**Kick-off: 7-inch FPV quadcopter**

A national civil-protection agency is tendering for radio-controlled quadcopters, flown from a live camera picture. Fire brigades and search teams will send them ahead over floods and steep ground. Crews will crash them, so repair in the field counts as much as flight. We plan for 5,000 craft a year.

**Flight**
- Four 7-inch propellers.
- Payload 0.85 kg: battery, straps and an action camera.
- Sustained lift at least three times the loaded weight, for wind and climbs.
- Any one rotor may pull 26 N for short bursts; the craft must take that undamaged.
- 15 minutes in the air with a 650 g pack.

**Size and mass**
- Within 450 × 450 mm over the turning propellers and 150 mm high, to suit the vehicle lockers.
- At most 600 g without payload.

**What the crews already own**
- Packs of four to six cells, 25.2 V at most, with XT60 plugs rated for 60 A.
- 2.4 GHz transmitters, 5.8 GHz analogue goggles and SMA antennas.
- Spares to the trade's patterns: motors on 16 to 19 mm M3 circles, boards on 30.5 mm (M3) or 20 mm (M2) squares, propellers for 5 mm shafts, 19 mm cameras.

**Use**
- Camera tilt from level to 40 degrees up, set by hand. The lens must be guarded at every setting.
- The craft reports its position, so that a lost one can be found.
- A broken arm is changed in 20 minutes with hexagon keys and a knife, without soldering.
- Dry weather, -10 to 40 °C, landing on grass and gravel.

We make small machined and moulded goods and assemble our own circuit boards.

---

## What the craft must lift

I allow 550 g for the craft, 25 g of it for the leads. With 0.85 kg of payload it weighs 1.40 kg, or 13.7 N.

- **Hover:** 3.43 N a rotor. A 178 mm disc (0.0248 m²) needs 3.43^1.5 / √(2 × 1.225 × 0.0248) = 26 W of air power. At 50 % overall efficiency, four rotors take 206 W, about 9.4 A.
- **Endurance:** a 650 g pack at 150 Wh/kg, 80 % used, holds 78 Wh. With 8 W for radios that is about 22 minutes. Hover power grows faster than weight, so I keep the frame light.
- **Sustained lift:** 60 A × 22 V × 0.55 / 4 = 182 W of air power a rotor, or 12.6 N. Four cells give about 14.7 V, so 121 W and 9.6 N.
- **Structural case:** 26 N at one motor.

## Where the propellers go

| Layout | Result |
|---|---|
| Plus, 15 mm between tips | 451 mm across; one propeller turns before the lens |
| Square X, 193 × 193 mm | Tips reach 7.6 mm from the centreline and cut the camera cheeks at 12.5 mm |
| **Wide X, 223 × 193 mm** | 15 mm between tips fore and aft, 45 mm across for the body |

The wide X sweeps 401 × 371 mm. The discs turn below the top plate, so the battery can lie over the middle.

## A frame that loses one arm at a time

A moulded shell or a one-piece routed frame is scrap once an arm breaks. I use four separate arms between a lower plate and a clamp plate. Each has two M3 screws from below: one into a post, one into a nut fixed in the clamp plate. One arm shape, turned over for two corners, fits all four places.

The shank is 10.5 × 5 mm and leaves the clamp 107 mm from the motor. At 26 N the stress is 26 × 107 / 43.8 mm³ = 64 MPa in any material. Stiffness separates the candidates:

| Sheet | Lift of motor at 26 N | Density | Remarks |
|---|---|---|---|
| **Carbon laminate, 60 GPa** | 1.6 mm | 1.6 g/cm³ | Conducts under live boards; wears cutters, and its dust must be extracted |
| Phenolic laminate, 7 GPa | 14 mm | 1.4 g/cm³ | Insulates; kind to small cutters |
| Glass-epoxy, 20 GPa | 5 mm | 1.9 g/cm³ | Insulates; wears 1.5 mm cutters |
| Aluminium, 70 GPa | 1.4 mm | 2.7 g/cm³ | Conducts under live boards; stays bent after a crash |

I choose carbon laminate for the ten routed pieces of a craft, because it is stiff and light. It conducts, so the live boards stand clear of it.

The clamp plate is worse loaded than the arm. The arm pries up its edge with about 147 N, 9.6 mm outside the screws. Across the holes that gives 147 × 9.6 / 15 mm³ = 94 MPa, against roughly 600 MPa of strength. The arm's root presses the lower plate down with 120 N. As a beam between the outer screws, 37 mm apart, that plate sees 120 × 37 / 4 / 14.6 mm³ = 76 MPa.

## Turning a propeller at 24,000 rpm

At 26 N the air power is 538 W. With a propeller efficiency of 65 %, the shaft needs 827 W / 2,513 rad/s = 0.33 N m. A 1,300 rpm/V winding gives 7.35 mN m/A, so it needs 45 A of its 50 A peak. A 1,700 rpm/V winding would need 59 A. Direct drive therefore suffices, with a 28 × 7 mm stator and 14 magnets.

Two 684 bearings carry a 4 mm journal. The lift passes from the shaft through an end screw and washer into the lower bearing, metal on metal. An O-ring under the shaft's collar preloads both bearings. A 0.54 N m bending moment in a fast flip gives 540 / 6.23 mm³ = 87 MPa in the journal.

## Guarding and tilting the camera

The camera hangs between two cheeks, 20 mm apart, which tab into the lower and top plates. It turns on two M2 screws; two more run in curved slots whose ends are the stops at 0 and 40 degrees. Nylon washers hold the setting by friction. A flat obstacle meets the cheeks' noses first, but a twig between them could reach the glass, so a clear cap is pressed over the lens. The noses stand at least 1 mm ahead of the cap; the closest point is near 19 degrees. Noses 2 mm shorter would clear a bare lens, but leave the cap about 1 mm proud.

## Pieces and how they are made

| Pieces | Material | Process and what it asks |
|---|---|---|
| Arms, plates, cheeks | Carbon laminate | Routed; rounded inside corners, reliefs in the tab slots |
| Posts, 30 and 37.5 mm | 6061-T6 | Turned from bar, M3 at both ends |
| Motor base, bell cap | 7075-T6 | Turned, then milled |
| Flux ring | S235 steel | Turned; 14 broached grooves space the magnets |
| Motor shaft | 420 stainless | Headed, turned, hardened, ground |
| Seat washer | C360 brass | Turned |
| Propellers, two of each hand | PA6-GF30 | Injection moulded; 1° draft from mid-height |
| Tail mount, antenna holder | TPU | Moulded with draft; they slide over the tail posts |
| Battery pad | EPDM | Moulded; ribs open upward |
| Lead covers | PVC | Profile cut to length |
| Feet | Foam | Die-cut, 10 mm thick |
| Two circuit boards | FR4 | Etched and reflowed |

Stators, magnets, bearings, camera, lens cap, radios, antennas, beeper, lead sleeves and fasteners are bought.

## Power and wires in a 30 mm bay

The speed controller lies below the flight controller, both on silicone grommets. The stack screws end 7.5 mm under the top plate.

Two 12 AWG leads drop from the XT60 through the tail notch, where two hooks hold them. Three leads run unbroken from each motor under a cover on its arm and are soldered into the speed controller. Plugs would ease a motor change but add twelve joints at up to 50 A. The flight controller's six sockets all differ in number of ways, so no lead fits the wrong one.

The satellite module sits 41 mm behind the tail posts. The video antenna stands upright ahead of it.

## Building and mending it

1. Lay one arm and the clamp plate on the lower plate. Slide in the other arms and screw each from below.
2. Fit the guard plate, long posts and video transmitter.
3. Fit the motors, slide the sleeves over their leads, fit the lead covers and feet, then the receiver, beeper and boards.
4. Press the cap on the lens, fit the camera cage and tail parts, close the top plate and stick on the pad.
5. Fit the antenna, then the propellers.

To change an arm, cut its two tapes, free the cover, take out four motor screws and two arm screws, lift the motor and draw the arm straight out sideways. Drawn along its own line, a rear arm would catch on the video transmitter. The leads stay soldered.

## Check against the brief

| Target | Verdict |
|---|---|
| 7-inch propellers | Met: 178 mm |
| Payload 0.85 kg; lift three times weight | To be tested on six cells, estimate 3.7 times; missed on four cells, about 2.8 times. Three times allows 1.30 kg loaded (4 × 9.6 / 3 = 12.8 N), which a thrust test must confirm: may we hold four-cell flights to that? |
| 26 N at one rotor | To be tested; clamp plate 94 MPa, lower plate 76 MPa and arm 64 MPa, against roughly 600 MPa |
| 15 minutes | To be tested; estimate 22 |
| 450 × 450 × 150 mm | Met: 401 × 371 × 126 mm |
| 600 g | To be weighed; estimate 550 g |
| 25.2 V packs, XT60, 60 A | Plug met: XT60H-M, rated 60 A; voltage met: 25.2 V against the capacitor's 35 V and the MOSFETs' 40 V; current limiting to be tested |
| Radios, goggles, SMA | Bands met: 2.4 GHz control, 5.8 GHz video; SMA thread met: 1/4-36; the receiver's protocol must still be matched to the crews' transmitters |
| Trade patterns for spares | Met for motors (slots for 16 to 19 mm circles), boards (30.5 mm M3 and 20 mm M2 squares) and propellers (5 mm shafts); a 19 mm camera fits, but needs a second M2 hole 6 mm below its pivot to use the stops, and a 14 mm lens barrel to hold the clear cap: do the crews' cameras have both? |
| Tilt 0 to 40°, lens guarded | Tilt met: the slots stop it at 0 and 40°; lens guarded by the noses against flat obstacles and by the clear cap against a twig between the cheeks; whether the noses show in the picture must be checked |
| Position report | Satellite module fitted; reception to be tested |
| Arm in 20 minutes, no soldering | Six screws, no soldering; time to be tested |
| Dry, -10 to 40 °C, rough ground | To be tested |
| 5,000 craft a year | Not shown; machine hours and cutters for 50,000 routed pieces, and the moulds' cycle times, must be worked out before release |

Weak spots that stay open:

- **Arm vibration.** With about 60 g at its end, an arm swings near 80 Hz, which may disturb the flight control. This is the first thing to test. If it does, the arms must be thicker than 5 mm.
- **Conducting frame.** Carbon laminate carries current, so a chafed lead can short to it. The battery and motor leads therefore run in braided sleeves, 0.25 mm thick. The lead covers are 8.6 × 3.1 mm inside to suit, and the eye of the tail mount's hooks is 8.8 mm wide; sized for bare leads, it would be 1 mm too narrow. A sleeve can still wear through, so a shake test must find where leads rub, and those edges then need a guard.
- **Heat.** The speed controller needs the air of flight and must not run at full current on the bench. A temperature sensor on it makes the flight controller throttle all four motors together, but never below hover; the limit is to be tested.
- **No fuse or switch.** Only pulling the plug isolates the craft. Multirotors usually fly without a main fuse, because one that opened in the air would drop the craft. A short can still start a fire, so each craft's box holds a 1 A current limiter with XT60 ends. It goes between pack and craft, with the motors off, at the first plug-in after assembly, a crash or a repair. The radios' 8 W take about 0.5 A of it on four cells. The limiter isn't in the model yet and must be specified before release.
- **Motor change.** It needs a soldering iron. I must ask the agency whether its crews can work with that in the field; if not, the twelve motor leads need plugs.
- **Ground clearance.** The nose screw heads stand 3.9 mm above the floor, so gravel will mark them. Should landing tests spoil their sockets for the key, the feet must be taller than 10 mm.

The temperature sensor's limit guards against fire, so its test holds up the release.

design.py (build123d, millimetres) builds the pieces and their assembly, and ends with product, the parts list, where each made piece names the folder of its shop programs. Part 1 of 2:

FILE: design.py
"""X to its right, y forward, z up; it stands on its four feet."""
from math import cos, hypot, radians, sin, sqrt, tan

from build123d import *


# ---- Layout
MOTOR_X, MOTOR_Y = 111.5, 96.5
ARM_ANGLE = 33
PLATE_T, ARM_T, GUARD_T, FOOT_H = 2.5, 5, 2, 10
POST_D, POST_L = 5, 30
POST_THREAD, POST_KNURL_L = 8, 8
END_POST_L = POST_L + ARM_T + PLATE_T
Z_ARM = FOOT_H
Z_LOWER = Z_ARM - PLATE_T
Z_GUARD = Z_LOWER - GUARD_T
Z_CLAMP = Z_ARM + ARM_T
Z_DECK = Z_CLAMP + PLATE_T
Z_TOP = Z_DECK + POST_L
Z_PAD = Z_TOP + PLATE_T
M3_HOLE, M2_HOLE = 3.2, 2.2
PRESS_NUT_HOLE, PRESS_NUT_D, PRESS_NUT_H, PRESS_NUT_KNURL = 4.2, 5.56, 1.5, 4.68  # broaching nut KF2-M3, for laminates
SINK_D, SINK_L = 6, 8  # DIN 7991 M3x8
NOSE_POST, TAIL_POST = (16.4, 72), (10.2, -91)
INNER_BOLT, OUTER_BOLT = (10.2, 36.5), (18.5, 28.5)
STACK, SMALL_STACK, MID_STACK = 30.5, 20, 25  # FPV board patterns: M3, M2 and M2
VTX_Y = -62
TAIL_HOLE_D, TAIL_HOLE_Y = 8.5, -78.5
FIT, TAB_FIT = 0.05, 0.1  # play a side: of arm roots and magnets, and of the cheeks' tabs
RELIEF_R = 0.8  # cutter relief in the corners of slots

# ---- Plates: right halves from nose to tail, as corners (x, y, radius)
TOP_EDGE = [(0, 71.5, 0), (6.4, 71.5, 4), (9.9, 77, 5), (10.1, 80.3, 0.5), (12.8, 80.3, 1), (20.6, 76.6, 8), (20.6, 68, 0.8), (15.8, 62.6, 1.5),
            (15.8, 41.8, 1.5), (16.7, 39.8, 1), (16.4, 31.6, 1.5), (14, 28, 1.5), (14, -22, 1.5), (21.5, -25.5, 2), (22.7, -28.6, 2), (21, -33.6, 2),
            (17, -35.6, 1.5), (17, -42, 2), (14.8, -45, 2), (10.1, -73.3, 1.5), (15.5, -80.2, 1), (14.2, -95.2, 0.8), (6.6, -96.8, 0.8),
            (6.1, -88.2, 2), (0, -85.2, 3)]
TOP_NOSE_WINDOW = [(7, 70.6, 0.8), (2.6, 67.9, 0.8), (1.7, 62.8, 0.8), (6.7, 57.8, 0.8), (8.9, 59.6, 0.8)]
TOP_CROSS_WINDOW = [(0, 49.8, 0), (10.7, 49.8, 1.5), (10.7, 45.8, 0.8), (7.3, 43.2, 1), (4, 42.3, 1), (2, 40.8, 0.8), (0, 40.8, 0)]
TOP_FRONT_WINDOW = [(1.9, 38.5, 0.8), (9.6, 28.8, 0.8), (1.9, 18.8, 0.8)]
LATTICE = [[(9.2, 24.6, 0.8), (10.4, 22.2, 0.8), (10.4, 6, 0.8), (2.6, 14.8, 0.8)],
           [(1.9, 12.2, 0.8), (11, 1.7, 0.8), (1.9, 1.7, 0.8)],
           [(10.6, -1.4, 0.8), (1.9, -1.4, 0.8), (1.9, -12.2, 0.8)],
           [(10.4, -5.6, 0.8), (10.4, -26.4, 0.8), (2.4, -16.3, 0.8)],
           [(1.9, -19.4, 0.8), (10.1, -29.8, 0.8), (1.9, -39, 0.8)]]
TOP_TAIL_WINDOW = [(0, -39.6, 1), (8, -45.2, 1), (6.7, -54.2, 8), (4.5, -66.5, 2), (0, -72.2, 1.5)]
TIE_SLOT_X, TIE_SLOT_YS, TIE_SLOT, TIE_SLOT_ANGLE = 12.2, (62, 57, 51.8), (3.4, 1.7), 30
WAIST = [(18.6, 42.4, 1.5), (25.8, 33.4, 1), (18.6, 16.6, 3), (18.6, 11.6, 1.5), (16.4, 9, 1.5)]  # one corner of the arm clamp
CLAMP_END = [(0, 39.5, 0), (5.6, 39.5, 1.5), (8.6, 42, 1.5)]
STACK_WINDOW = [(5.2, 24.6, 1.2), (3.3, 22.6, 1.2), (2, 12, 1.2), (5.6, 8.8, 1.2), (10.8, 20.8, 1.2)]
LOWER_NOSE = [(0, 88.2, 10), (13, 85, 2), (19.8, 76, 2), (19.8, 69.3, 1), (15.6, 64.6, 1.5), (15.6, 45.5, 1.5)]
LOWER_TAIL = [(18.6, -48, 1.5), (14.5, -52, 1.5), (12.6, -70, 1.5), (18.8, -76.2, 1.5), (17.2, -81.3, 2), (14.2, -85, 1.5), (13.4, -94.1, 2),
              (7.2, -94.1, 1), (5.6, -91.2, 1.5), (0, -89.8, 8)]
LOWER_NOSE_WINDOW = [(2.2, 81, 0.8), (6.2, 79, 1), (8.6, 71.4, 0.8), (1.9, 72.4, 0.8)]
LOWER_WINDOWS = [[(2.2, 68.4, 0.8), (11.4, 62, 0.8), (11.4, 52, 0.8), (2.2, 58.6, 0.8)],
                 [(2, 54.2, 0.8), (10.6, 48, 0.8), (10.6, 44, 0.8), (2, 41, 0.8)],
                 [(1.3, -39.8, 1), (7.2, -42.6, 1), (7.5, -57.6, 1), (1.3, -55, 1)],
                 [(1.7, -57.6, 0.8), (6.2, -59.5, 0.8), (5.2, -66.2, 1), (3.2, -68, 1), (1.7, -66.6, 1)]]
LOWER_TAIL_WINDOW = [(0, -68.8, 1.5), (5.5, -72.6, 1.5), (5.5, -82.6, 1.5), (0, -85.6, 1.5)]
LOWER_MID_SLOT = (12, 6)
GUARD_EDGE = [(0, 88.2, 10), (7.6, 86.3, 1.5), (9.6, 89, 0.8), (13, 89, 1.5), (20.2, 80.5, 9), (20.2, 69, 2), (14.4, 67.4, 2), (10.5, 69, 2), (0, 69, 0)]

# ---- Arm: x along it from the motor outward
ARM_W = 10.5
ARM_HEAD = [(25.8, 0, 0.6), (19, 6.5, 20), (10.4, 8.7, 1.5), (8, 10.8, 1), (4.4, 9.8, 3), (1.8, 7.3, 1.5), (-1.6, 7.3, 1.5), (-3.6, 9.4, 2),
            (-7.6, 11, 1), (-13.6, ARM_W / 2, 6)]
ARM_WINDOW = [(19.8, 0, 1.3), (17.4, 2.2, 1.3), (11.6, 3.4, 1.3), (9, 0, 1.3)]
ARM_FLARES = (-108.6, -104)  # where the shank's two edges end
ARM_ROOT = [(9, 41.3, 1.5), (5.6, 39.2, 1.5), (FIT, 39.2, 0.8), (FIT, 28.4, 0.8), (4, 28.4, 1), (8, 31, 1.5), (12.5, 27.5, 1.5), (16.5, 23, 1),
            (21.2, 23.5, 1)]  # in the craft's x and y
MOTOR_PCD, SMALL_MOTOR_PCD, ARM_BORE = 19, 16, 7.5  # FPV motor patterns 16 x 16 to 19 x 19, M3
FOOT_L, FOOT_R, FOOT_AT = 26, 4, -42
COVER_FROM, COVER_TO, COVER_W, COVER_H, COVER_WALL = -97, -19, 10.2, 3.9, 0.8
TAPES_AT, TAPE_W, TAPE_T = (-23, -90), 6, 0.3

# ---- Battery pad
PAD_T, RIB_H, RIB_PITCH, RIB_TOP, RIB_ROOT = 1.8, 0.4, 1.6, 0.4, 0.9
PAD_EDGE = [(0, 16.6, 0.5), (9.5, 28.4, 0.5), (12.6, 32.2, 0.5), (13.7, 28, 0.5), (13.7, -33.6, 0.5), (16.7, -35.9, 0.5), (16.7, -42, 2), (14.5, -45, 2),
            (10.2, -71, 0.5), (9.2, -71.8, 0.5), (4.6, -66.5, 0.5), (6.7, -54.2, 8), (8, -45.2, 1), (0, -39.6, 1)]
PAD_HOLE_D, PAD_HOLE = 6.4, (10.2, -37)

# ---- Camera and its cheeks (corners are y, z)
CHEEK_GAP = 20
CAMERA_Y, CAMERA_Z, CAMERA_TILT, TILT_MAX = 77, 26, 20, 40
CAMERA_W, CAMERA_L, LENS_D, LENS_REACH = 19, 12, 14, 17  # 19 mm micro camera
LENS_CAP_WALL, LENS_CAP_T, LENS_CAP_GRIP = 0.8, 1, 0.06
TILT_ARM, CAMERA_WASHER_T = 6, 0.3  # the slot screws lie below the pivot and swing forward, away from the nose posts
LOWER_TAB, NOSE_TAB, REAR_TAB = (74, 80), (68, 73), (40.2, 42.8)
CHEEK_REAR = [(REAR_TAB[0], 40, 1.5), (50, 36, 3), (63, Z_ARM, 1)]
CHEEK_NOSE = [(86, Z_ARM, 1), (98, 18, 3), (98, 36, 3), (85, Z_TOP, 2)]  # it stands before the lens cap at every tilt
CHEEK_WINDOWS = [[(53, 43.5, 1), (71, 43.5, 1), (71, 36, 1), (56, 36, 1)], [(58, 32, 1), (71, 32, 1), (71, 15, 1), (66, 15, 1)]]

# ---- Motor, 2807 outrunner
BASE_D, BASE_T, SCALLOP_D, SCALLOP_AT = 26, 3.5, 9, 11.5
SHOULDER_D, TUBE_D, TUBE_TOP, TUBE_BORE = 13, 11, 13.5, 8
BEARING_BORE, BEARING_D, BEARING_W, INNER_RING_D, OUTER_RING_BORE = 4, 9, 4, 5.6, 6  # 684ZZ
BALL_CIRCLE, BALL_D, BALL_PLAY = 6.5, 1.4, 0.03
LOWER_BEARING_Z = 0.5
STATOR_D, STATOR_H, STATOR_Z, SLOTS, YOKE_D, TOOTH_W, SHOE_T, SLOT_MOUTH = 28, 7, 6.2, 12, 15, 2.2, 0.9, 1.6
COIL_RISE, COIL_R = 2, (7.8, 12.6)
AIR_GAP, MAGNET_T, MAGNET_W, MAGNET_L, POLES = 0.25, 1.1, 5.4, 7.4, 14
MAGNET_R = STATOR_D / 2 + AIR_GAP + MAGNET_T
GLUE, RIB_RISE = 0.03, 0.4
BELL_D, RING_Z, RING_TOP, SPIGOT_D, SPIGOT_L, SPIGOT_BORE = 33.5, 4.7, 15.2, 31.9, 1.5, 29.8
RIB_BORE = 2 * (MAGNET_R - RIB_RISE)
RING_SEAT_L, RING_LEAD_IN = SPIGOT_L + 0.2, 0.6
CAP_UNDER, SEAT_Z, SEAT_D, HUB_BORE = 16, 20.5, 13, 5.5
CAP_CROWN = [(BELL_D / 2, 16.6), (15.2, 17.7), (7.2, 19.4), (SEAT_D / 2, 19.9)]
SPOKES, SPOKE_W, VENT_R, VENT_CORNER = 6, 2.2, (7.6, 14.2), 1.3
RING_PRESS, SHAFT_PRESS = 0.04, 0.035  # the shaft's fit alone holds it in the cap while the propeller's lock nut is run on and off
BEARING_PRESS, JOURNAL_PLAY = 0.014, 0.012  # seats 9 N6, tight to 110 C; journal 4 f5, so that the bell slides in and out
JOURNAL_D = BEARING_BORE - JOURNAL_PLAY
COLLAR_D, COLLAR_T, COLLAR_R, SHAFT_TOP, PROP_THREAD, PROP_THREAD_FROM = 7.5, 0.8, 0.5, 35, 5, 25.5
END_THREAD, END_THREAD_L, END_WASHER_D, END_WASHER_T = 2.5, 5, 5.5, 0.5
# Lift goes from the end screw through the end washer into the lower bearing, metal on metal. An O-ring of 50 Shore under the shaft's collar pushes the
# same way, with 12 N: it preloads both bearings and softens knocks on the bell. Its 0.4 of squeeze outlasts the 0.32 that bearings and cord may lack.
CORD, SEAT_WASHER_D, SEAT_WASHER_T, SEAT_WASHER_NOSE = 1.5, 8, 0.6, 0.25
COLLAR_Z, SHAFT_END = CAP_UNDER - COLLAR_T, LOWER_BEARING_Z
CORD_Z = (TUBE_TOP + SEAT_WASHER_T + COLLAR_Z) / 2
LEAD_D, LEAD_PITCH, LEAD_Z, LEAD_OUT, LEAD_EXIT_W = 2.5, 2.8, 1.55, -12, 7.2  # a 2 mm lead in a braided sleeve, 0.25 thick
EDGE = 0.3

# ---- Propeller 7 x 3.5, three blades
BLADES, HUB_D, HUB_H, PROP_BORE, DRAFT = 3, 13.5, 7, 5.1, 1
HUB_POCKET, HUB_POCKET_L, ROOT_FILLET, PROP_SINK_D = (3.8, 1.7), 2.8, 0.8, 6
# The sections' centroids lie on one line from the hub's middle. It rises, so that the spinning blade's own pull takes up the bending by the thrust.
CAMBER, CENTROID, CONING = 0.035, 0.44, 1.2
# radius, leading edge y, trailing edge y, fall from the one to the other, thickness, thickness of the trailing edge
BLADE = [(3.5, 4.2, -4.2, 2, 4.2, 2), (7, 5.4, -5.6, 3.3, 3.8, 1.4), (10.5, 7, -7.4, 4.9, 3.3, 0.9), (15, 8.7, -8.9, 6.3, 2.8, 0.6),
         (23, 9.5, -9.5, 7, 2.3, 0.4), (33, 9.3, -8.9, 6.6, 1.9, 0.4), (45, 8.6, -7.8, 5, 1.6, 0.4), (57, 7.4, -6.7, 3.5, 1.4, 0.4),
         (69, 5.9, -5.5, 2.3, 1.2, 0.4), (79, 4.2, -4.5, 1.5, 1, 0.4), (85, 2.7, -3.9, 1.1, 0.9, 0.4), (88.8, 0, -3.4, 0.6, 0.8, 0.4)]
NUT_FLANGE_D, NUT_AF, NUT_H = 11.5, 8, 7

# ---- Stack
BOARD_T, GROMMET_HOLE, GROMMET_D, GROMMET_LIP, M3_NUT_H, BOARD_R = 1.6, 4, 6, 2.2, 2.4, 3
GROMMET_H = BOARD_T + 2 * GROMMET_LIP  # as squeezed by the nuts, from 6.6
Z_ESC = Z_DECK + M3_NUT_H + GROMMET_LIP
Z_FC = Z_ESC + GROMMET_H + M3_NUT_H
ESC_W, ESC_L, ESC_FRONT, ESC_REAR = 46, 50, 21, -27  # front and rear in the middle, between the corners that carry MOSFETs
FC_W = 38
MOTOR_PAD_X, MOTOR_PAD_YS = 21, (15, 9, 3)
BATTERY_PAD, BATTERY_HOLE, MOTOR_HOLE = (9, -23), 4, 1.4
ESC_NOTCH_X, ESC_TAB_X = 9, 13.5
USB_PEG, USB_PEG_D = (12.72, 2.89), 0.65  # USB-C socket GCT USB4110
CAP_D, CAP_L, CAP_PITCH, CAP_LEAD_D, CAP_HOLE, CAP_HOLE_Y, CAP_FRONT = 12.5, 20, 5, 0.8, 1, -24.5, -27.5
FOAM_T = 1
Z_CAP = Z_DECK + FOAM_T + CAP_D / 2
BATTERY_LEAD_D = 4.5  # a 4 mm lead in its braided sleeve
PLUG_AT = (0, -88, 83)
XT60_W, XT60_T, XT60_L, XT60_PITCH, SHEATH_L = 16, 8.2, 16, 7.2, 9  # Amass XT60H-M
XT60_GRIP, XT60_RIBS = (10, 0.7, 0.3), (2, 3.5, 5)

# ---- Radios
VTX_SPACER_AF, VTX_SPACER_L, VTX_W, VTX_L, SINK_H, FIN_PITCH = 5.5, 3, 36, 28, 8, 3
Z_VTX = Z_ARM + VTX_SPACER_L
RX_W, RX_L, RX_T, RX_Y, RX_PAD_IN, RX_PAD_PITCH = 11, 18, 1, 31, 1.2, 2.54
RX_H, SHRINK_L, SHRINK_T, SHRINK_GRIP = 3, 20, 0.25, 0.06  # its heat-shrink sleeve reaches past the solder joints
Z_RX = Z_DECK + FOAM_T + SHRINK_T
BEEPER_D, BEEPER_H, BEEPER_Y = 9, 5.5, 56.5

# ---- Tail parts: y from the tail posts, z from their parting faces
SLEEVE_D, MOUNT_SLEEVE_L, MOUNT_W, MOUNT_WALL = 8.6, 23, 29, 2.2
MOUNT_END, MOUNT_STEP, MOUNT_RISE, MOUNT_DEPTHS = -54.5, -6.5, 3, (19, 6)
GPS_W, GPS_H, GPS_Y, GPS_PLAY, PATCH_W, PATCH_H = 22, 7, -41, 0.25, 20, 3.5
GPS_SOCKET, GPS_SOCKET_Y, GPS_WINDOW = (8, 4.3, 2.9), 4, (11, 9)  # JST SH, six ways, upright under the module; its plug is 7 x 2.8
GRIP_W, GRIP_Y, GRIP_MOUTH, HOOK_T, LIP_T = 8.8, -2.6, 2.9, 2.6, 3  # the eye that squeezes the battery leads; they go in one by one
SMA_Y, SMA_D, SMA_PITCH, SMA_AF, SMA_HOLE, SMA_NUT_H, SMA_L = -15.5, 6.35, 0.706, 8, 6.5, 1.8, 10  # SMA, 1/4-36 UNS
SMA_FLANGE, SMA_FLANGE_T, SMA_FLANGE_HOLES, KEY_WALL, KEY_H = (16, 5.7), 1.7, (12.2, 2.6), 1.8, 3  # two-hole SMA flange, and the pocket that keys it
ANTENNA_L, STEM_D, HEAD_D, HEAD_H = 73, 3.4, 19, 16
CAP_H, CAP_TONGUE = 3.5, (8, 1, 12)
HOLDER_H = END_POST_L - MOUNT_SLEEVE_L
SADDLE_W, SADDLE_END, SADDLE_H, SADDLE_GAP, CLIP_MOUTH = 24, -13.4, 9, 8.4, 2.2
SHUT_OFF = 3.5  # the saddle's walls lean so far, since the mould's halves shut on each other in its openings
DIPOLE_D, DIPOLE_L, DIPOLE_Y, DIPOLE_Z, BALUN = 3.4, 60, -8, -4.2, (8, 7, 5)  # half a wave at 2.4 GHz

ON_FLOOR = (Align.CENTER, Align.CENTER, Align.MIN)
HANGING = (Align.CENTER, Align.CENTER, Align.MAX)
SIDES = (1, -1)


# ---- Sketch helpers
def rounded(corners):
    """A face from corners (x, y, radius)."""
    with BuildSketch() as face:
        with BuildLine():
            FilletPolyline(*[c[:2] for c in corners], radius=[c[2] for c in corners], close=True)
        make_face()
    return face.sketch


def flipped(corners, sx=1, sy=1):
    return [(sx * x, sy * y, r) for x, y, r in corners]


def whole(half):
    """The outline whose right half is given."""
    return rounded([c for c in half if c[0] or c[2]] + flipped([c for c in half[::-1] if c[0]], sx=-1))


def whole_along(half):
    """The outline whose half on +y is given."""
    return rounded(half + flipped([c for c in half[::-1] if c[1]], sy=-1))


def both(corners):
    return [rounded(flipped(corners, sx)) for sx in SIDES]


def pair(x, y):
    return [(sx * x, y) for sx in SIDES]


def four(x, y):
    return pair(x, y) + pair(x, -y)


def square(pitch, y=0):
    return [(px, py + y) for px, py in four(pitch / 2, pitch / 2)]


def tab_slots(tab):
    """The two slots for a tab of the cheeks, with cutter reliefs."""
    w, length, inset = PLATE_T + 2 * TAB_FIT, tab[1] - tab[0] + 2 * TAB_FIT, 2 * RELIEF_R * 0.65
    with BuildSketch() as slots:
        with Locations(*pair((CHEEK_GAP + PLATE_T) / 2, sum(tab) / 2)):
            Rectangle(w, length)
            with GridLocations(w - inset, length - inset, 2, 2):
                Circle(RELIEF_R)
    return slots.sketch


def on_arm(x, y):
    """A point of the craft in the front right arm's coordinates."""
    c, s = cos(radians(ARM_ANGLE)), sin(radians(ARM_ANGLE))
    return (x - MOTOR_X) * c + (y - MOTOR_Y) * s, (y - MOTOR_Y) * c - (x - MOTOR_X) * s


def half_section(points):
    """A half section of (radius, z) points, to revolve about z."""
    with BuildSketch(Plane.XZ) as section:
        with BuildLine():
            Polyline(*points, close=True)
        make_face()
    return section.sketch


def hexagon(across_flats):
    with BuildSketch() as face:
        RegularPolygon(across_flats / 2, 6, major_radius=False)
    return face.sketch


TOP_SCREWS = pair(*NOSE_POST) + pair(*INNER_BOLT) + pair(OUTER_BOLT[0], -OUTER_BOLT[1]) + pair(*TAIL_POST)
MID_POSTS, END_POSTS = TOP_SCREWS[2:6], TOP_SCREWS[:2] + TOP_SCREWS[6:]
PRESS_NUTS = pair(*OUTER_BOLT) + pair(INNER_BOLT[0], -INNER_BOLT[1])


def make_arm():
    root = [(ARM_FLARES[0], ARM_W / 2, 4), *[(*on_arm(x, y), r) for x, y, r in ARM_ROOT], (ARM_FLARES[1], -ARM_W / 2, 3)]
    travel = (MOTOR_PCD - SMALL_MOTOR_PCD) / 2
    with BuildPart() as arm:
        with BuildSketch():
            add(rounded(ARM_HEAD + root + flipped(ARM_HEAD[:0:-1], sy=-1)))
            add(whole_along(ARM_WINDOW), mode=Mode.SUBTRACT)
            Circle(ARM_BORE / 2, mode=Mode.SUBTRACT)
            with PolarLocations((MOTOR_PCD - travel) / 2, 4, 45):
                SlotCenterToCenter(travel, M3_HOLE, mode=Mode.SUBTRACT)
        extrude(amount=ARM_T)
        with Locations(on_arm(*INNER_BOLT), on_arm(*OUTER_BOLT)):
            Hole(M3_HOLE / 2)
    return arm.part


def make_lower_plate():
    with BuildPart() as plate:
        with BuildSketch():
            add(whole(LOWER_NOSE + WAIST + flipped(WAIST[::-1], sy=-1) + LOWER_TAIL))
            for window in (LOWER_NOSE_WINDOW, *LOWER_WINDOWS, STACK_WINDOW, flipped(STACK_WINDOW, sy=-1)):
                add(both(window), mode=Mode.SUBTRACT)
            add([whole(LOWER_TAIL_WINDOW), tab_slots(LOWER_TAB)], mode=Mode.SUBTRACT)
            SlotOverall(*LOWER_MID_SLOT, rotation=90, mode=Mode.SUBTRACT)
        extrude(amount=PLATE_T)
        with Locations(*END_POSTS, *MID_POSTS, *PRESS_NUTS, *square(STACK), *square(STACK, VTX_Y)):
            Hole(M3_HOLE / 2)
        with Locations(*square(SMALL_STACK), *square(SMALL_STACK, VTX_Y), *square(MID_STACK, VTX_Y)):
            Hole(M2_HOLE / 2)
    return plate.part


def make_clamp_plate():
    front = CLAMP_END + WAIST
    with BuildPart() as plate:
        with BuildSketch():
            add(whole(front + flipped(front[::-1], sy=-1)))
            add(both(STACK_WINDOW) + both(flipped(STACK_WINDOW, sy=-1)), mode=Mode.SUBTRACT)
        extrude(amount=PLATE_T)
        with Locations(*MID_POSTS, *square(STACK)):
            Hole(M3_HOLE / 2)
        with Locations(*PRESS_NUTS):
            Hole(PRESS_NUT_HOLE / 2)
        with Locations(*square(SMALL_STACK)):
            Hole(M2_HOLE / 2)
    return plate.part


def make_top_plate():
    with BuildPart() as plate:
        with BuildSketch():
            add(whole(TOP_EDGE))
            for window in (TOP_NOSE_WINDOW, TOP_FRONT_WINDOW, *LATTICE):
                add(both(window), mode=Mode.SUBTRACT)
            add([whole(TOP_CROSS_WINDOW), whole(TOP_TAIL_WINDOW), tab_slots(NOSE_TAB), tab_slots(REAR_TAB)], mode=Mode.SUBTRACT)
            for sx in SIDES:
                with Locations(*[(sx * TIE_SLOT_X, y) for y in TIE_SLOT_YS]):
                    SlotOverall(*TIE_SLOT, rotation=sx * TIE_SLOT_ANGLE, mode=Mode.SUBTRACT)
            with Locations((0, TAIL_HOLE_Y)):
                Circle(TAIL_HOLE_D / 2, mode=Mode.SUBTRACT)
        extrude(amount=PLATE_T)
        with Locations(*[(x, y, PLATE_T) for x, y in TOP_SCREWS]):
            CounterSinkHole(M3_HOLE / 2, SINK_D / 2, counter_sink_angle=90)
    return plate.part


def make_guard_plate():
    with BuildPart() as plate:
        with BuildSketch():
            add(whole(GUARD_EDGE))
            add(both(LOWER_NOSE_WINDOW), mode=Mode.SUBTRACT)
        extrude(amount=GUARD_T)
        with Locations(*pair(*NOSE_POST)):
            Hole(M3_HOLE / 2)
    return plate.part


def make_camera_cheek():
    """Lies flat: its x is the craft's y, its y the craft's z."""
    high, low = Z_PAD - 0.1, Z_LOWER + 0.1
    foot = [(LOWER_TAB[0], Z_ARM, 0), (LOWER_TAB[0], low, 0.4), (LOWER_TAB[1], low, 0.4), (LOWER_TAB[1], Z_ARM, 0)]
    head = [(NOSE_TAB[1], Z_TOP, 0), (NOSE_TAB[1], high, 0.4), (NOSE_TAB[0], high, 0.4), (NOSE_TAB[0], Z_TOP, 0),
            (REAR_TAB[1], Z_TOP, 0), (REAR_TAB[1], high, 0.4), (REAR_TAB[0], high, 0.4)]
    shift = RELIEF_R * 0.65
    reliefs = [(LOWER_TAB[0] - shift, Z_ARM - shift), (LOWER_TAB[1] + shift, Z_ARM - shift), (NOSE_TAB[1] + shift, Z_TOP + shift),
               (NOSE_TAB[0] - shift, Z_TOP + shift), (REAR_TAB[1] + shift, Z_TOP + shift)]
    with BuildPart() as cheek:
        with BuildSketch():
            add(rounded(CHEEK_REAR + foot + CHEEK_NOSE + head))
            add([rounded(window) for window in CHEEK_WINDOWS], mode=Mode.SUBTRACT)
            with Locations(*reliefs):
                Circle(RELIEF_R, mode=Mode.SUBTRACT)
            sweep_of_screw = Edge.make_circle(TILT_ARM, Plane((CAMERA_Y, CAMERA_Z, 0)), 271, 269 + TILT_MAX)
            SlotArc(sweep_of_screw, M2_HOLE, mode=Mode.SUBTRACT)
        extrude(amount=PLATE_T)
        with Locations((CAMERA_Y, CAMERA_Z)):
            Hole(M2_HOLE / 2)
    return cheek.part


def spacer_post(length):
    with BuildPart() as post:
        Cylinder(POST_D / 2, length, align=ON_FLOOR)
        chamfer(post.edges().filter_by(GeomType.CIRCLE), 0.2)
        for end in (Plane.XY.offset(length), -Plane.XY):
            with Locations(end):
                Hole(1.5, POST_THREAD)
                Hole(1.25, POST_THREAD + 2)
    return post.part


def make_post():
    return spacer_post(POST_L)


def make_end_post():
    return spacer_post(END_POST_L)


def make_battery_pad():
    """Soft rubber with chevron ribs that keep the battery from sliding."""
    floor, reach = PAD_T - RIB_H, 20
    first = PAD_EDGE[2][1] + reach
    count = int((first - PAD_EDGE[9][1]) / RIB_PITCH)
    grooves = [(first - k * RIB_PITCH - dy, z) for k in range(count)
               for dy, z in ((0, PAD_T), (RIB_TOP, PAD_T), ((RIB_ROOT + RIB_TOP) / 2, floor), (RIB_PITCH - (RIB_ROOT - RIB_TOP) / 2, floor))]
    with BuildSketch(Plane.YZ) as ribs:
        Polygon((first, 0), *grooves, (grooves[-1][0], 0), align=None)
    with BuildPart() as pad:
        extrude(ribs.sketch, amount=reach * sqrt(2), dir=Vector(1, -1, 0).normalized())
        with BuildSketch(Plane.XY.offset(-1)):
            add(whole(PAD_EDGE))
            add([rounded(window) for window in LATTICE], mode=Mode.SUBTRACT)
            with Locations(PAD_HOLE):
                Circle(PAD_HOLE_D / 2, mode=Mode.SUBTRACT)
        extrude(amount=PAD_T + 2, mode=Mode.INTERSECT)
        mirror(about=Plane.YZ)
    return pad.part


def make_foot():
    with BuildPart() as foot:
        with BuildSketch():
            RectangleRounded(FOOT_L, ARM_W, FOOT_R)
        extrude(amount=FOOT_H)
    return foot.part


def cover_section():
    """A channel, open below: (y, z) corners."""
    w, h, t = COVER_W / 2, COVER_H, COVER_WALL
    right = [(w - t - 0.4, h - t), (w - t, h - t - 0.4), (w - t, 0), (w, 0), (w, h - t), (w - t, h)]
    return right + [(-y, z) for y, z in right[::-1]]


def make_lead_cover():
    with BuildPart() as cover:
        with BuildSketch(Plane.YZ):
            Polygon(*cover_section(), align=None)
        extrude(amount=COVER_TO - COVER_FROM)
    return cover.part


def band(inside, width, thickness):
    """Tape or sleeve along x, round the section whose right half is given."""
    with BuildSketch(Plane.YZ) as wound:
        hug = Polygon(*inside, *[(-y, z) for y, z in inside[::-1]], align=None)
        offset(amount=thickness)
        add(hug, mode=Mode.SUBTRACT)
    with BuildPart() as tape:
        extrude(wound.sketch, amount=width / 2, both=True)
    return tape.part


def make_lead_tape():
    return band([(ARM_W / 2, -ARM_T), (ARM_W / 2, 0), *cover_section()[4:6]], TAPE_W, TAPE_T)


# ---- Tail
def sleeves(length):
    """Two tapered sleeves that hang from z = 0."""
    with BuildPart() as tubes:
        with Locations(*pair(TAIL_POST[0], 0)):
            Cone(SLEEVE_D / 2 - length * tan(radians(DRAFT)), SLEEVE_D / 2, length, align=HANGING)
    return tubes.part


def drafted(width, y0, y1, z0, z1, radius, draft=DRAFT):
    """A block that is full size at z0 and narrows toward z1."""
    lean = abs(z1 - z0) * tan(radians(draft))
    with BuildPart() as block:
        for z, less in ((z0, 0), (z1, lean)):
            with BuildSketch(Plane.XY.offset(z)):
                with Locations((0, (y0 + y1) / 2)):
                    RectangleRounded(width - 2 * less, abs(y1 - y0) - 2 * less, radius - less)
        loft()
    return block.part


def gps_pocket():
    with BuildPart() as pocket:
        add(drafted(GPS_W + 2 * GPS_PLAY, GPS_Y - GPS_W / 2 - GPS_PLAY, GPS_Y + GPS_W / 2 + GPS_PLAY, MOUNT_RISE, MOUNT_RISE - GPS_H, 1))
    return pocket.part


def mount_room():
    """The hollow under the tail mount's deck."""
    width, deep = MOUNT_W - 2 * MOUNT_WALL, -MOUNT_SLEEVE_L
    pocket_wall = GPS_Y + GPS_W / 2 + MOUNT_WALL
    with BuildPart() as room:
        add(drafted(width, MOUNT_STEP - MOUNT_WALL, pocket_wall, deep, MOUNT_RISE - MOUNT_WALL, 1.5))
        add(drafted(width, MOUNT_END - 5, 5, deep, MOUNT_RISE - GPS_H - MOUNT_WALL, 1.5))
    return room.part


def make_tail_mount():
    """Carries the satellite module and the video antenna; it slides over the tail posts."""
    with BuildPart() as mount:
        add(drafted(MOUNT_W, 0, MOUNT_END, 0, -MOUNT_DEPTHS[0], 2.5))
        add(drafted(MOUNT_W, MOUNT_STEP, MOUNT_END, 0, MOUNT_RISE, 2.5))
        with BuildSketch(Plane.YZ):
            Polygon((MOUNT_STEP, -MOUNT_DEPTHS[0]), (MOUNT_END, -MOUNT_DEPTHS[1]), (MOUNT_END, -MOUNT_DEPTHS[0]), align=None)
        extrude(amount=MOUNT_W, both=True, mode=Mode.SUBTRACT)
        add([mount_room(), gps_pocket(), mount_notch()], mode=Mode.SUBTRACT)
        add([sleeves(MOUNT_SLEEVE_L), lead_lip(), jack_key()])
        with Locations(*pair(TAIL_POST[0], 0)):
            Hole(POST_D / 2)
        with Locations((0, SMA_Y)):
            Hole(SMA_HOLE / 2)
        with BuildSketch(Plane.XY.offset(MOUNT_RISE - GPS_H)):
            with Locations((0, GPS_Y + GPS_SOCKET_Y)):
                RectangleRounded(*GPS_WINDOW, 1.5)
        extrude(amount=-MOUNT_WALL, taper=-DRAFT, mode=Mode.SUBTRACT)
    return mount.part


def mount_notch():
    """Open between the sleeves, for the leads."""
    return drafted(2 * TAIL_POST[0] - SLEEVE_D + 1.5, MOUNT_STEP, 5, -MOUNT_SLEEVE_L, 0, 1.5)


def lead_lip():
    """Two hooks shut the battery leads in and keep them off the top plate's edge."""
    front, half = GRIP_Y + BATTERY_LEAD_D / 2 + HOOK_T, GRIP_MOUTH / 2
    with BuildPart() as lip:
        with BuildSketch():
            with Locations((0, (front + MOUNT_STEP - 1) / 2)):
                Rectangle(2 * TAIL_POST[0] - POST_D - 0.2, front - MOUNT_STEP + 1)
            with Locations((0, GRIP_Y)):
                SlotOverall(GRIP_W, BATTERY_LEAD_D, mode=Mode.SUBTRACT)
            add(whole([(half + 1, front, 0), (half, front - 1, 0), (half, GRIP_Y, 0)]), mode=Mode.SUBTRACT)
        extrude(amount=-LIP_T)
    return lip.part


def jack_key():
    """A rim under the deck, round the antenna jack's flange."""
    with BuildPart() as key:
        with BuildSketch(Plane.XY.offset(MOUNT_RISE - MOUNT_WALL)):
            with Locations((0, SMA_Y)):
                SlotOverall(SMA_FLANGE[0] + 2 * KEY_WALL, SMA_FLANGE[1] + 2 * KEY_WALL)
                SlotOverall(*SMA_FLANGE, mode=Mode.SUBTRACT)
        extrude(amount=-KEY_H, taper=DRAFT)
    return key.part


def holder_saddle():
    return drafted(SADDLE_W, -1.5, SADDLE_END, 0, -SADDLE_H, 1.5, SHUT_OFF)


def holder_channel():
    with BuildPart() as channel:
        add(drafted(SADDLE_GAP, SADDLE_END - 3, 6, 0, DIPOLE_Z - BALUN[2] / 2, 1))
        with Locations((0, DIPOLE_Y, DIPOLE_Z)):
            Cylinder(DIPOLE_D / 2, SADDLE_W + 2, rotation=(0, 90, 0))
        with BuildSketch(Plane.YZ):
            throat = [(CLIP_MOUTH / 2, DIPOLE_Z), (CLIP_MOUTH / 2, DIPOLE_Z + DIPOLE_D / 2 - 0.4), (DIPOLE_D / 2 + 0.2, 0)]
            Polygon(*[(DIPOLE_Y + y, z) for y, z in throat], *[(DIPOLE_Y - y, z) for y, z in throat[::-1]], align=None)
        extrude(amount=SADDLE_W / 2 + 1, both=True)
    return channel.part


def make_antenna_holder():
    """The receiver's T antenna snaps into its two clips."""
    with BuildPart() as holder:
        add([holder_saddle(), sleeves(HOLDER_H)])
        add(holder_channel(), mode=Mode.SUBTRACT)
        with Locations(*pair(TAIL_POST[0], 0)):
            Hole(POST_D / 2)
    return holder.part


# ---- Motor
def base_section():
    """The outside from the arm up, then the bore back down: (radius, z)."""
    seat, upper, lower = (BEARING_D - BEARING_PRESS) / 2, TUBE_TOP - BEARING_W, LOWER_BEARING_Z + BEARING_W
    outside = [(BASE_D / 2, 0), (BASE_D / 2, BASE_T), (SHOULDER_D / 2, BASE_T), (SHOULDER_D / 2, STATOR_Z), (TUBE_D / 2, STATOR_Z),
               (TUBE_D / 2, TUBE_TOP - EDGE), (TUBE_D / 2 - EDGE, TUBE_TOP)]
    inside = [(seat + EDGE, TUBE_TOP), (seat, TUBE_TOP - EDGE), (seat, upper), (TUBE_BORE / 2, upper), (TUBE_BORE / 2, lower), (seat, lower),
              (seat, EDGE), (seat + EDGE, 0)]
    return outside, inside


def make_motor_base():
    outside, inside = base_section()
    with BuildPart() as base:
        revolve(half_section(outside + inside))
        with PolarLocations(SCALLOP_AT, 4):
            Hole(SCALLOP_D / 2)
        with PolarLocations(MOTOR_PCD / 2, 4, 45):
            Hole(1.5)
    return base.part


def cap_section():
    """The top from the rim inward, and the underside from the rim inward."""
    spigot, end = (SPIGOT_D + RING_PRESS) / 2, RING_TOP - SPIGOT_L
    top = [*CAP_CROWN, (SEAT_D / 2, SEAT_Z), (HUB_BORE / 2, SEAT_Z)]
    under = [(BELL_D / 2, RING_TOP), (spigot, RING_TOP), (spigot, end + EDGE), (spigot - EDGE, end), (SPIGOT_BORE / 2, end), (SPIGOT_BORE / 2, CAP_UNDER),
             (HUB_BORE / 2 + EDGE, CAP_UNDER), (HUB_BORE / 2, CAP_UNDER + EDGE)]
    return top, under


def cap_vents():
    with BuildSketch() as vents:
        Circle(VENT_R[1])
        Circle(VENT_R[0], mode=Mode.SUBTRACT)
        with PolarLocations(BELL_D / 4, SPOKES):
            Rectangle(BELL_D / 2, SPOKE_W, mode=Mode.SUBTRACT)
        fillet(vents.vertices(), VENT_CORNER)
    return vents.sketch


def make_bell_cap():
    top, under = cap_section()
    with BuildPart() as cap:
        revolve(half_section(top + under[::-1]))
        extrude(cap_vents(), amount=SEAT_Z, mode=Mode.SUBTRACT)
    return cap.part


def make_flux_ring():
    """Fourteen broached grooves space the magnets; the 1.37 mm of steel behind them stays under 1.7 T, its knee.
    The finished bell is balanced to 1 g mm with epoxy putty, on the lip below them and in the cap's recess."""
    seat, z = SPIGOT_D / 2, RING_TOP - RING_SEAT_L
    with BuildPart() as ring:
        revolve(half_section([(RIB_BORE / 2, RING_Z + RING_LEAD_IN), (RIB_BORE / 2 + RING_LEAD_IN, RING_Z), (BELL_D / 2, RING_Z),
                              (BELL_D / 2, RING_TOP), (seat, RING_TOP), (seat, z), (RIB_BORE / 2, z)]))
        with BuildSketch():
            with PolarLocations(BELL_D / 2, POLES):
                Rectangle(BELL_D / 2, MAGNET_W + 2 * FIT)
            Circle(MAGNET_R + GLUE, mode=Mode.INTERSECT)
        extrude(amount=RING_TOP, mode=Mode.SUBTRACT)
    return ring.part


def shaft_section():
    """The outside from the lower end up."""
    journal, seat, thread = JOURNAL_D / 2, (HUB_BORE + SHAFT_PRESS) / 2, PROP_THREAD / 2
    return [(journal - 0.2, SHAFT_END), (journal, SHAFT_END + EDGE), (journal, COLLAR_Z), (COLLAR_D / 2, COLLAR_Z), (COLLAR_D / 2, CAP_UNDER),
            (seat, CAP_UNDER), (seat, SEAT_Z - 2 * EDGE), (thread, SEAT_Z - EDGE / 3), (thread, SHAFT_TOP - 0.6), (thread - 0.6, SHAFT_TOP)]


def make_motor_shaft():
    """At 34 HRC the journal yields at 5.3 N m; the propeller's 0.54 N m in a flip gives 87 MPa, and 150 in the fillet."""
    with BuildPart() as shaft:
        revolve(half_section([(0, SHAFT_END), *shaft_section(), (0, SHAFT_TOP)]))
        fillet(shaft.edges().filter_by(GeomType.CIRCLE).filter_by_position(Axis.Z, COLLAR_Z, COLLAR_Z).sort_by(SortBy.RADIUS)[0], COLLAR_R)
        with Locations(-Plane.XY.offset(SHAFT_END)):
            Hole(END_THREAD / 2, END_THREAD_L)
            Hole((END_THREAD - 0.45) / 2, END_THREAD_L + 1.5)
    return shaft.part


def seat_washer_section():
    """The outside from the bore at the nose: the nose bears on the inner ring alone, and the flange keeps the O-ring off the shield."""
    bore, nose = BEARING_BORE / 2 + FIT, INNER_RING_D / 2 - 0.1
    return [(bore, 0), (nose, 0), (nose, SEAT_WASHER_NOSE), (SEAT_WASHER_D / 2, SEAT_WASHER_NOSE), (SEAT_WASHER_D / 2, SEAT_WASHER_T), (bore, SEAT_WASHER_T)]


def make_seat_washer():
    with BuildPart() as washer:
        revolve(half_section(seat_washer_section()))
    return washer.part


def make_magnet():
    with BuildPart() as magnet:
        with BuildSketch():
            Circle(MAGNET_R)
            Circle(MAGNET_R - MAGNET_T, mode=Mode.SUBTRACT)
            with Locations((MAGNET_R, 0)):
                Rectangle(MAGNET_R, MAGNET_W, mode=Mode.INTERSECT)
        extrude(amount=MAGNET_L / 2, both=True)
    return magnet.part


def make_stator_core():
    with BuildPart() as core:
        with BuildSketch(Plane.XY.offset(STATOR_Z)):
            Circle(STATOR_D / 2)
            Circle(STATOR_D / 2 - SHOE_T, mode=Mode.SUBTRACT)
            with PolarLocations(STATOR_D / 2, SLOTS, 180 / SLOTS):
                Rectangle(4 * SHOE_T, SLOT_MOUTH, mode=Mode.SUBTRACT)
            with PolarLocations((YOKE_D + STATOR_D) / 4 - SHOE_T, SLOTS):
                Rectangle((STATOR_D - YOKE_D) / 2 + SHOE_T / 2, TOOTH_W)
            Circle(YOKE_D / 2)
            Circle(TUBE_D / 2 + GLUE, mode=Mode.SUBTRACT)
        extrude(amount=STATOR_H)
    return core.part


def make_stator_winding():
    """Twelve coils, the links between them, and the sleeved ends where the three leads leave."""
    with BuildPart() as coil:
        for r in COIL_R:
            with BuildSketch(Plane.YZ.offset(r)):
                with Locations((0, STATOR_Z + STATOR_H / 2)):
                    RectangleRounded(2 * r * tan(radians(180 / SLOTS)) - 0.4, STATOR_H + 2 * COIL_RISE, r / 5)
        loft()
        with Locations((0, 0, STATOR_Z)):
            Box(STATOR_D, TOOTH_W, STATOR_H, align=ON_FLOOR, mode=Mode.SUBTRACT)
    low = STATOR_Z - COIL_RISE
    with BuildPart() as winding:
        with PolarLocations(0, SLOTS):
            add(coil.part)
        with Locations((0, 0, low - 0.2)):
            Cylinder(COIL_R[0] + 2, 1.2, align=ON_FLOOR)
            Cylinder(COIL_R[0] + 0.8, 1.2, align=ON_FLOOR, mode=Mode.SUBTRACT)
        with Locations((LEAD_OUT + 1.5, 0, 0.2)):
            Box(3, LEAD_EXIT_W, low + 0.3, align=ON_FLOOR)
    return winding.part


def tube(outside, bore, length):
    with BuildPart() as ring:
        Cylinder(outside / 2, length, align=ON_FLOOR)
        Hole(bore / 2)
    return ring.part


def bearing_ring(outside, bore, seat):
    with BuildPart() as ring:
        add(tube(outside, bore, BEARING_W))
        chamfer(ring.edges().filter_by(GeomType.CIRCLE).filter_by(lambda e: abs(2 * e.radius - seat) < 0.01), 0.2)
    return ring.part


def make_bearing_outer():
    with BuildPart() as ring:
        add(bearing_ring(BEARING_D, OUTER_RING_BORE, BEARING_D))
        with Locations((0, 0, BEARING_W / 2)):
            Torus(BALL_CIRCLE / 2, BALL_D / 2)
    return ring.part


def make_bearing_inner():
    with BuildPart() as ring:
        add(bearing_ring(INNER_RING_D, BEARING_BORE, BEARING_BORE))
        with Locations((0, 0, BEARING_W / 2)):
            Torus(BALL_CIRCLE / 2, BALL_D / 2 + BALL_PLAY, mode=Mode.SUBTRACT)
    return ring.part


def make_end_washer():
    return tube(END_WASHER_D, END_THREAD + 0.1, END_WASHER_T)


def make_preload_ring():
    with BuildPart() as ring:
        Torus((BEARING_BORE + CORD) / 2, CORD / 2)
    return ring.part


# ---- Propellers
def blade_point(row, u, side):
    """At share u of the chord from the leading edge: the camber line (side 0), the back (1) or the face (-1). NACA four-digit thickness."""
    r, y0, y1, fall, thick, edge = row
    camber = fall * (CENTROID - u) + CAMBER * (y0 - y1) * (4 * u * (1 - u) - 0.8)
    fat = side and 10 * (0.2969 * sqrt(u) - 0.126 * u - 0.3516 * u ** 2 + 0.2843 * u ** 3 - 0.1036 * u ** 4)
    z = HUB_H / 2 + r * tan(radians(CONING)) + camber + side * ((thick - edge / 3) * fat + edge * u) / 2
    return Vector(r, y0 + (y1 - y0) * u, z)


def blade_section(row):
    """One curve from the trailing edge over the back, round the nose and back along the face."""
    steps = [k / 7 for k in range(-7, 8)]
    skin = Edge.make_spline([blade_point(row, s * s, (s < 0) - (s > 0)) for s in steps], parameters=steps)
    return Face(Wire([skin, Edge.make_line(skin @ 1, skin @ 0)]))


def make_propeller_ccw():
    """Gated in its bore, which is drilled afterwards: nothing of the gate is left under the nut."""
    with BuildPart() as blade:
        loft([blade_section(row) for row in BLADE])
    lean = HUB_H / 2 * tan(radians(DRAFT))
    with BuildPart() as propeller:
        revolve(half_section([(0, 0), (HUB_D / 2 - lean, 0), (HUB_D / 2, HUB_H / 2), (HUB_D / 2 - lean, HUB_H), (0, HUB_H)]).rotate(Axis.Z, 60))
        with PolarLocations(0, BLADES):
            add(blade.part)
        on_hub = lambda edge: all(abs(hypot((edge @ u).X, (edge @ u).Y) - HUB_D / 2) < lean + 0.02 for u in (0, 0.5, 1))
        fillet(propeller.edges().filter_by(GeomType.BSPLINE).filter_by(on_hub), ROOT_FILLET)
        with Locations(-Plane.XY):
            CounterSinkHole(PROP_BORE / 2, PROP_SINK_D / 2, counter_sink_angle=90)
        for end, inward in ((0, 1), (HUB_H, -1)):
            with BuildSketch(Plane.XY.offset(end)):
                with PolarLocations((HUB_D + PROP_BORE) / 4, BLADES, 180 / BLADES):
                    SlotOverall(*HUB_POCKET, rotation=90)
            extrude(amount=inward * HUB_POCKET_L, taper=2 * DRAFT, mode=Mode.SUBTRACT)
    return propeller.part


def make_propeller_cw():
    with BuildPart() as propeller:
        add(mirror(make_propeller_ccw(), about=Plane.XZ, mode=Mode.PRIVATE))
    return propeller.part


def make_propeller_nut():
    with BuildPart() as nut:
        revolve(half_section([(0, 0), (NUT_FLANGE_D / 2, 0), (NUT_FLANGE_D / 2, 0.7), (NUT_AF / 2 - 0.2, 1.6), (NUT_AF / 2 - 0.2, NUT_H - 0.8),
                              (NUT_AF / 2 - 1, NUT_H), (0, NUT_H)]))
        extrude(hexagon(NUT_AF), amount=NUT_H - 2.2)
        Hole(PROP_THREAD / 2)
    return nut.part


# ---- Boards
def make_esc_board():
    with BuildPart() as board:
        with BuildSketch():
            add(whole([(ESC_NOTCH_X, ESC_FRONT, 1.5), (ESC_NOTCH_X, ESC_L / 2, 1.5), (ESC_W / 2, ESC_L / 2, 2), (ESC_W / 2, -ESC_L / 2, 2),
                       (ESC_TAB_X, -ESC_L / 2, 0.9), (ESC_TAB_X, ESC_REAR, 0.9)]))
        extrude(amount=BOARD_T)
        with Locations(*square(STACK)):
            Hole(GROMMET_HOLE / 2)
        with Locations(*pair(CAP_PITCH / 2, CAP_HOLE_Y)):
            Hole(CAP_HOLE / 2)
        with Locations(*pair(*BATTERY_PAD)):
            Hole(BATTERY_HOLE / 2)
        with Locations(*[pad for y in MOTOR_PAD_YS for pad in four(MOTOR_PAD_X, y)]):
            Hole(MOTOR_HOLE / 2)
    return board.part


def make_flight_controller():
    with BuildPart() as board:
        with BuildSketch():
            RectangleRounded(FC_W, FC_W, BOARD_R)
        extrude(amount=BOARD_T)
        with Locations(*square(STACK)):
            Hole(GROMMET_HOLE / 2)
        with Locations(*[(USB_PEG[0], sy * USB_PEG[1]) for sy in SIDES]):
            Hole(USB_PEG_D / 2)
    return board.part


def make_grommet():
    r, waist, lip = GROMMET_D / 2, GROMMET_HOLE / 2, GROMMET_LIP
    with BuildPart() as grommet:
        revolve(half_section([(1.5, 0), (r - 0.5, 0), (r, 0.5), (r, lip), (waist, lip), (waist, lip + BOARD_T), (r, lip + BOARD_T), (r, GROMMET_H - 0.5),
                              (r - 0.5, GROMMET_H), (1.5, GROMMET_H)]))
    return grommet.part


# ---- Bought units
def make_capacitor():
    """Lies along -y from its sealed end; its leads are bent down into the board."""
    reach, drop = CAP_HOLE_Y - CAP_FRONT, Z_CAP - Z_ESC + 0.5
    with BuildPart() as capacitor:
        Cylinder(CAP_D / 2, CAP_L, rotation=(90, 0, 0), align=ON_FLOOR)
        fillet(capacitor.edges().filter_by(GeomType.CIRCLE), 0.8)
        for x, _ in pair(CAP_PITCH / 2, 0):
            with BuildLine() as lead:
                FilletPolyline((x, -1, 0), (x, reach, 0), (x, reach, -drop), radius=0.7)
            with BuildSketch(Plane((x, -1, 0), z_dir=(0, 1, 0))):
                Circle(CAP_LEAD_D / 2)
            sweep(path=lead.line)
    return capacitor.part


def make_capacitor_foam():
    with BuildPart() as foam:
        Box(7, 10, 2 * FOAM_T, align=ON_FLOOR)
        with Locations((0, 0, FOAM_T + CAP_D / 2)):
            Cylinder(CAP_D / 2, CAP_L, rotation=(90, 0, 0), mode=Mode.SUBTRACT)
    return foam.part


def foam_tape(width, length):
    with BuildPart() as foam:
        Box(width, length, FOAM_T, align=ON_FLOOR)
    return foam.part


def make_receiver_foam():
    return foam_tape(RX_W - 1, RX_L)


def make_beeper_foam():
    return foam_tape(BEEPER_D, BEEPER_D)


def xt60_outline(less):
    w, t = XT60_W / 2 - less, XT60_T / 2 - less
    return rounded([(w, t, 0.6), (w, -t, 0.6), (2.4 - w, -t, 0.6), (-w, 2.4 - t, 0.6), (-w, t - 2.4, 0.6), (2.4 - w, t, 0.6)])

def make_battery_plug():
    with BuildPart() as plug:
        extrude(xt60_outline(0), amount=XT60_L, dir=(0, 0, 1))
        extrude(xt60_outline(0.9).moved(Location((0, 0, XT60_L))), amount=8, dir=(0, 0, -1), mode=Mode.SUBTRACT)
        with Locations(*pair(XT60_PITCH / 2, 0)):
            Cylinder(1.75, XT60_L - 1, align=ON_FLOOR)
        with Locations(*[(0.6, side * XT60_T / 2, z) for side in SIDES for z in XT60_RIBS]):
            Box(XT60_GRIP[0], 2 * XT60_GRIP[2], XT60_GRIP[1], mode=Mode.SUBTRACT)
    return plug.part


def make_plug_sheath():
    with BuildPart() as sheath:
        extrude(xt60_outline(0), amount=SHEATH_L, dir=(0, 0, 1))
        chamfer(sheath.edges().group_by(Axis.Z)[0] + sheath.edges().group_by(Axis.Z)[-1], 0.4)
    return sheath.part


def make_camera():
    """Looks along +y; it turns about x."""
    with BuildPart() as camera:
        Box(CAMERA_W, CAMERA_L, CAMERA_W)
        fillet(camera.edges().filter_by(Axis.Y), 1.2)
        front, r = CAMERA_L / 2, LENS_D / 2
        barrel = [(0, front), (r + 0.8, front), (r + 0.8, front + 2.5), (r - 1, front + 2.5), (r - 1, front + 5), (r, front + 6), (r, LENS_REACH - 0.5),
                  (r - 0.5, LENS_REACH), (r - 1.4, LENS_REACH), (r - 1.6, LENS_REACH - 0.4), (r - 2.4, LENS_REACH - 0.4), (r - 2.4, LENS_REACH - 1),
                  (0, LENS_REACH - 1)]
        with BuildSketch():
            Polygon(*barrel, align=None)
        revolve(axis=Axis.Y)
        with Locations((0, 0, 0), (0, 0, -TILT_ARM)):
            Cylinder(2, CHEEK_GAP - 2 * CAMERA_WASHER_T, rotation=(0, 90, 0))
        for sx in SIDES:
            with Locations(Plane((sx * CHEEK_GAP / 2, 0, 0), z_dir=(sx, 0, 0)), Plane((sx * CHEEK_GAP / 2, 0, -TILT_ARM), z_dir=(sx, 0, 0))):
                Hole(1, 5)
    return camera.part


def make_camera_lens():
    r = LENS_D / 2 - 2.4
    with BuildPart() as lens:
        with BuildSketch():
            with BuildLine():
                Polyline((0, LENS_REACH + 0.6), (0, LENS_REACH - 1), (r, LENS_REACH - 1), (r, LENS_REACH - 0.4))
                RadiusArc((r, LENS_REACH - 0.4), (0, LENS_REACH + 0.6), -11)
            make_face()
        revolve(axis=Axis.Y)
    return lens.part


def make_lens_cap():
    """A clear cup, pressed over the barrel until it rests on the rim; it stays clear of the glass."""
    r, bore, inside = LENS_D / 2, (LENS_D - LENS_CAP_GRIP) / 2, LENS_REACH + 0.9
    with BuildPart() as cap:
        with BuildSketch():
            Polygon((0, inside), (r - 1, inside), (r - 1, LENS_REACH), (bore, LENS_REACH), (bore, LENS_REACH - 4), (r + LENS_CAP_WALL, LENS_REACH - 4),
                    (r + LENS_CAP_WALL, LENS_REACH + 0.3), (r - 0.6, inside + LENS_CAP_T), (0, inside + LENS_CAP_T), align=None)
        revolve(axis=Axis.Y)
    return cap.part


def make_video_transmitter():
    with BuildPart() as vtx:
        with BuildSketch():
            RectangleRounded(VTX_W, VTX_L, 1)
            with Locations(*square(STACK)):
                Circle(3)
        extrude(amount=BOARD_T)
        with Locations(*square(STACK)):
            Hole(M3_HOLE / 2)
        Box(20, 20, 2, align=HANGING)
    return vtx.part


def make_transmitter_sink():
    with BuildPart() as sink:
        with BuildSketch():
            RectangleRounded(VTX_W - 1, VTX_L - 8, 1.5)
            RectangleRounded(VTX_L - 8, VTX_L - 1, 1.5)
        extrude(amount=SINK_H)
        with Locations((0, 0, SINK_H)):
            with GridLocations(FIN_PITCH, 0, 11, 1):
                Box(FIN_PITCH / 2, VTX_L, 2, align=HANGING, mode=Mode.SUBTRACT)
    return sink.part


def make_transmitter_spacer():
    with BuildPart() as spacer:
        extrude(hexagon(VTX_SPACER_AF), amount=VTX_SPACER_L)
        Hole(1.5)
    return spacer.part


def make_receiver():
    """Board, radio chip, bind button and antenna socket; four solder holes at its front end, in the nano receivers' order from +x: ground, 5 V, TX, RX."""
    with BuildPart() as receiver:
        with BuildSketch():
            RectangleRounded(RX_W, RX_L, 0.6)
            with Locations((0, RX_L / 2 - RX_PAD_IN)):
                with GridLocations(RX_PAD_PITCH, 0, 4, 1):
                    Circle(0.5, mode=Mode.SUBTRACT)
        extrude(amount=RX_T)
        for x, y, w, length, h in ((0.5, 2.5, 6, 6, 0.9), (3.9, -3, 2, 3, 1.4), (-4.2, 3, 1.8, 2.4, 0.7), (3.7, -7.2, 2.6, 2.6, RX_H - RX_T)):
            with Locations((x, y, RX_T)):
                Box(w, length, h, align=ON_FLOOR)
    return receiver.part


def make_receiver_sleeve():
    half = (RX_W - SHRINK_GRIP) / 2
    return band([(half, 0), (half, RX_H - 0.5), (half - 0.5, RX_H)], SHRINK_L, SHRINK_T)


def make_beeper():
    with BuildPart() as beeper:
        Cylinder(BEEPER_D / 2, BEEPER_H, align=ON_FLOOR)
        with Locations((0, 0, BEEPER_H)):
            Hole(1, 1.5)
    return beeper.part


def make_satellite_module():
    with BuildPart() as module:
        with BuildSketch():
            RectangleRounded(GPS_W, GPS_W, 1)
        extrude(amount=GPS_H - PATCH_H)
        with Locations((0, GPS_SOCKET_Y, 0)):
            Box(*GPS_SOCKET, align=HANGING)
    return module.part


def make_satellite_patch():
    with BuildPart() as patch:
        with BuildSketch():
            RectangleRounded(PATCH_W, PATCH_W, 2)
        extrude(amount=PATCH_H)
        with Locations((0, 1.5, PATCH_H)):
            Cylinder(1.2, 0.4, align=ON_FLOOR)
    return patch.part


def make_antenna_jack():
    """z = 0 is the face that bears under the deck."""
    with BuildPart() as jack:
        with BuildSketch():
            SlotOverall(*SMA_FLANGE)
            with Locations(*pair(SMA_FLANGE_HOLES[0] / 2, 0)):
                Circle(SMA_FLANGE_HOLES[1] / 2, mode=Mode.SUBTRACT)
        extrude(amount=-SMA_FLANGE_T)
        Cylinder(SMA_D / 2, SMA_L, align=ON_FLOOR)
        Cylinder(1.8, 6, align=HANGING)
    return jack.part


def make_jack_nut():
    with BuildPart() as nut:
        extrude(hexagon(SMA_AF), amount=SMA_NUT_H)
        Hole(SMA_D / 2)
    return nut.part


def head_outline(less):
    """The antenna's three-lobed head."""
    reach = HEAD_D * 0.8 - 2 * less
    return rounded([(reach * sin(radians(a)), reach * cos(radians(a)), HEAD_D * 0.3 - less) for a in (60, 180, 300)])


def antenna_head():
    with BuildPart() as head:
        extrude(head_outline(0), amount=HEAD_H, dir=(0, 0, 1))
        fillet(head.edges().group_by(Axis.Z)[0] + head.edges().group_by(Axis.Z)[-1], 3)
    return head.part


def make_antenna_cap():
    """The head's lid, with a tongue down each flat side."""
    width, thick, length = CAP_TONGUE
    with BuildPart() as cap:
        with Locations((0, 0, HEAD_H)):
            Box(2 * HEAD_D, 2 * HEAD_D, CAP_H, align=HANGING)
            with PolarLocations(HEAD_D * 0.4, 3, 90):
                Box(2 * thick, width, length, align=HANGING)
        add(antenna_head(), mode=Mode.INTERSECT)
    return cap.part


def make_video_antenna():
    """z = 0 is the end of its SMA nut."""
    head, cap = antenna_head(), make_antenna_cap()
    with BuildPart() as antenna:
        extrude(hexagon(SMA_AF), amount=7)
        Cylinder(2.6, 14, align=ON_FLOOR)
        Cylinder(STEM_D / 2, ANTENNA_L - HEAD_H, align=ON_FLOOR)
        with Locations((0, 0, ANTENNA_L - HEAD_H)):
            add(head)
            add(cap, mode=Mode.SUBTRACT)
        Cylinder(SMA_D / 2, 5, align=ON_FLOOR, mode=Mode.SUBTRACT)
    return antenna.part


def make_control_antenna():
    with BuildPart() as antenna:
        Cylinder(DIPOLE_D / 2, DIPOLE_L, rotation=(0, 90, 0))
        fillet(antenna.edges().filter_by(GeomType.CIRCLE), 0.6)
        Box(*BALUN)
    return antenna.part
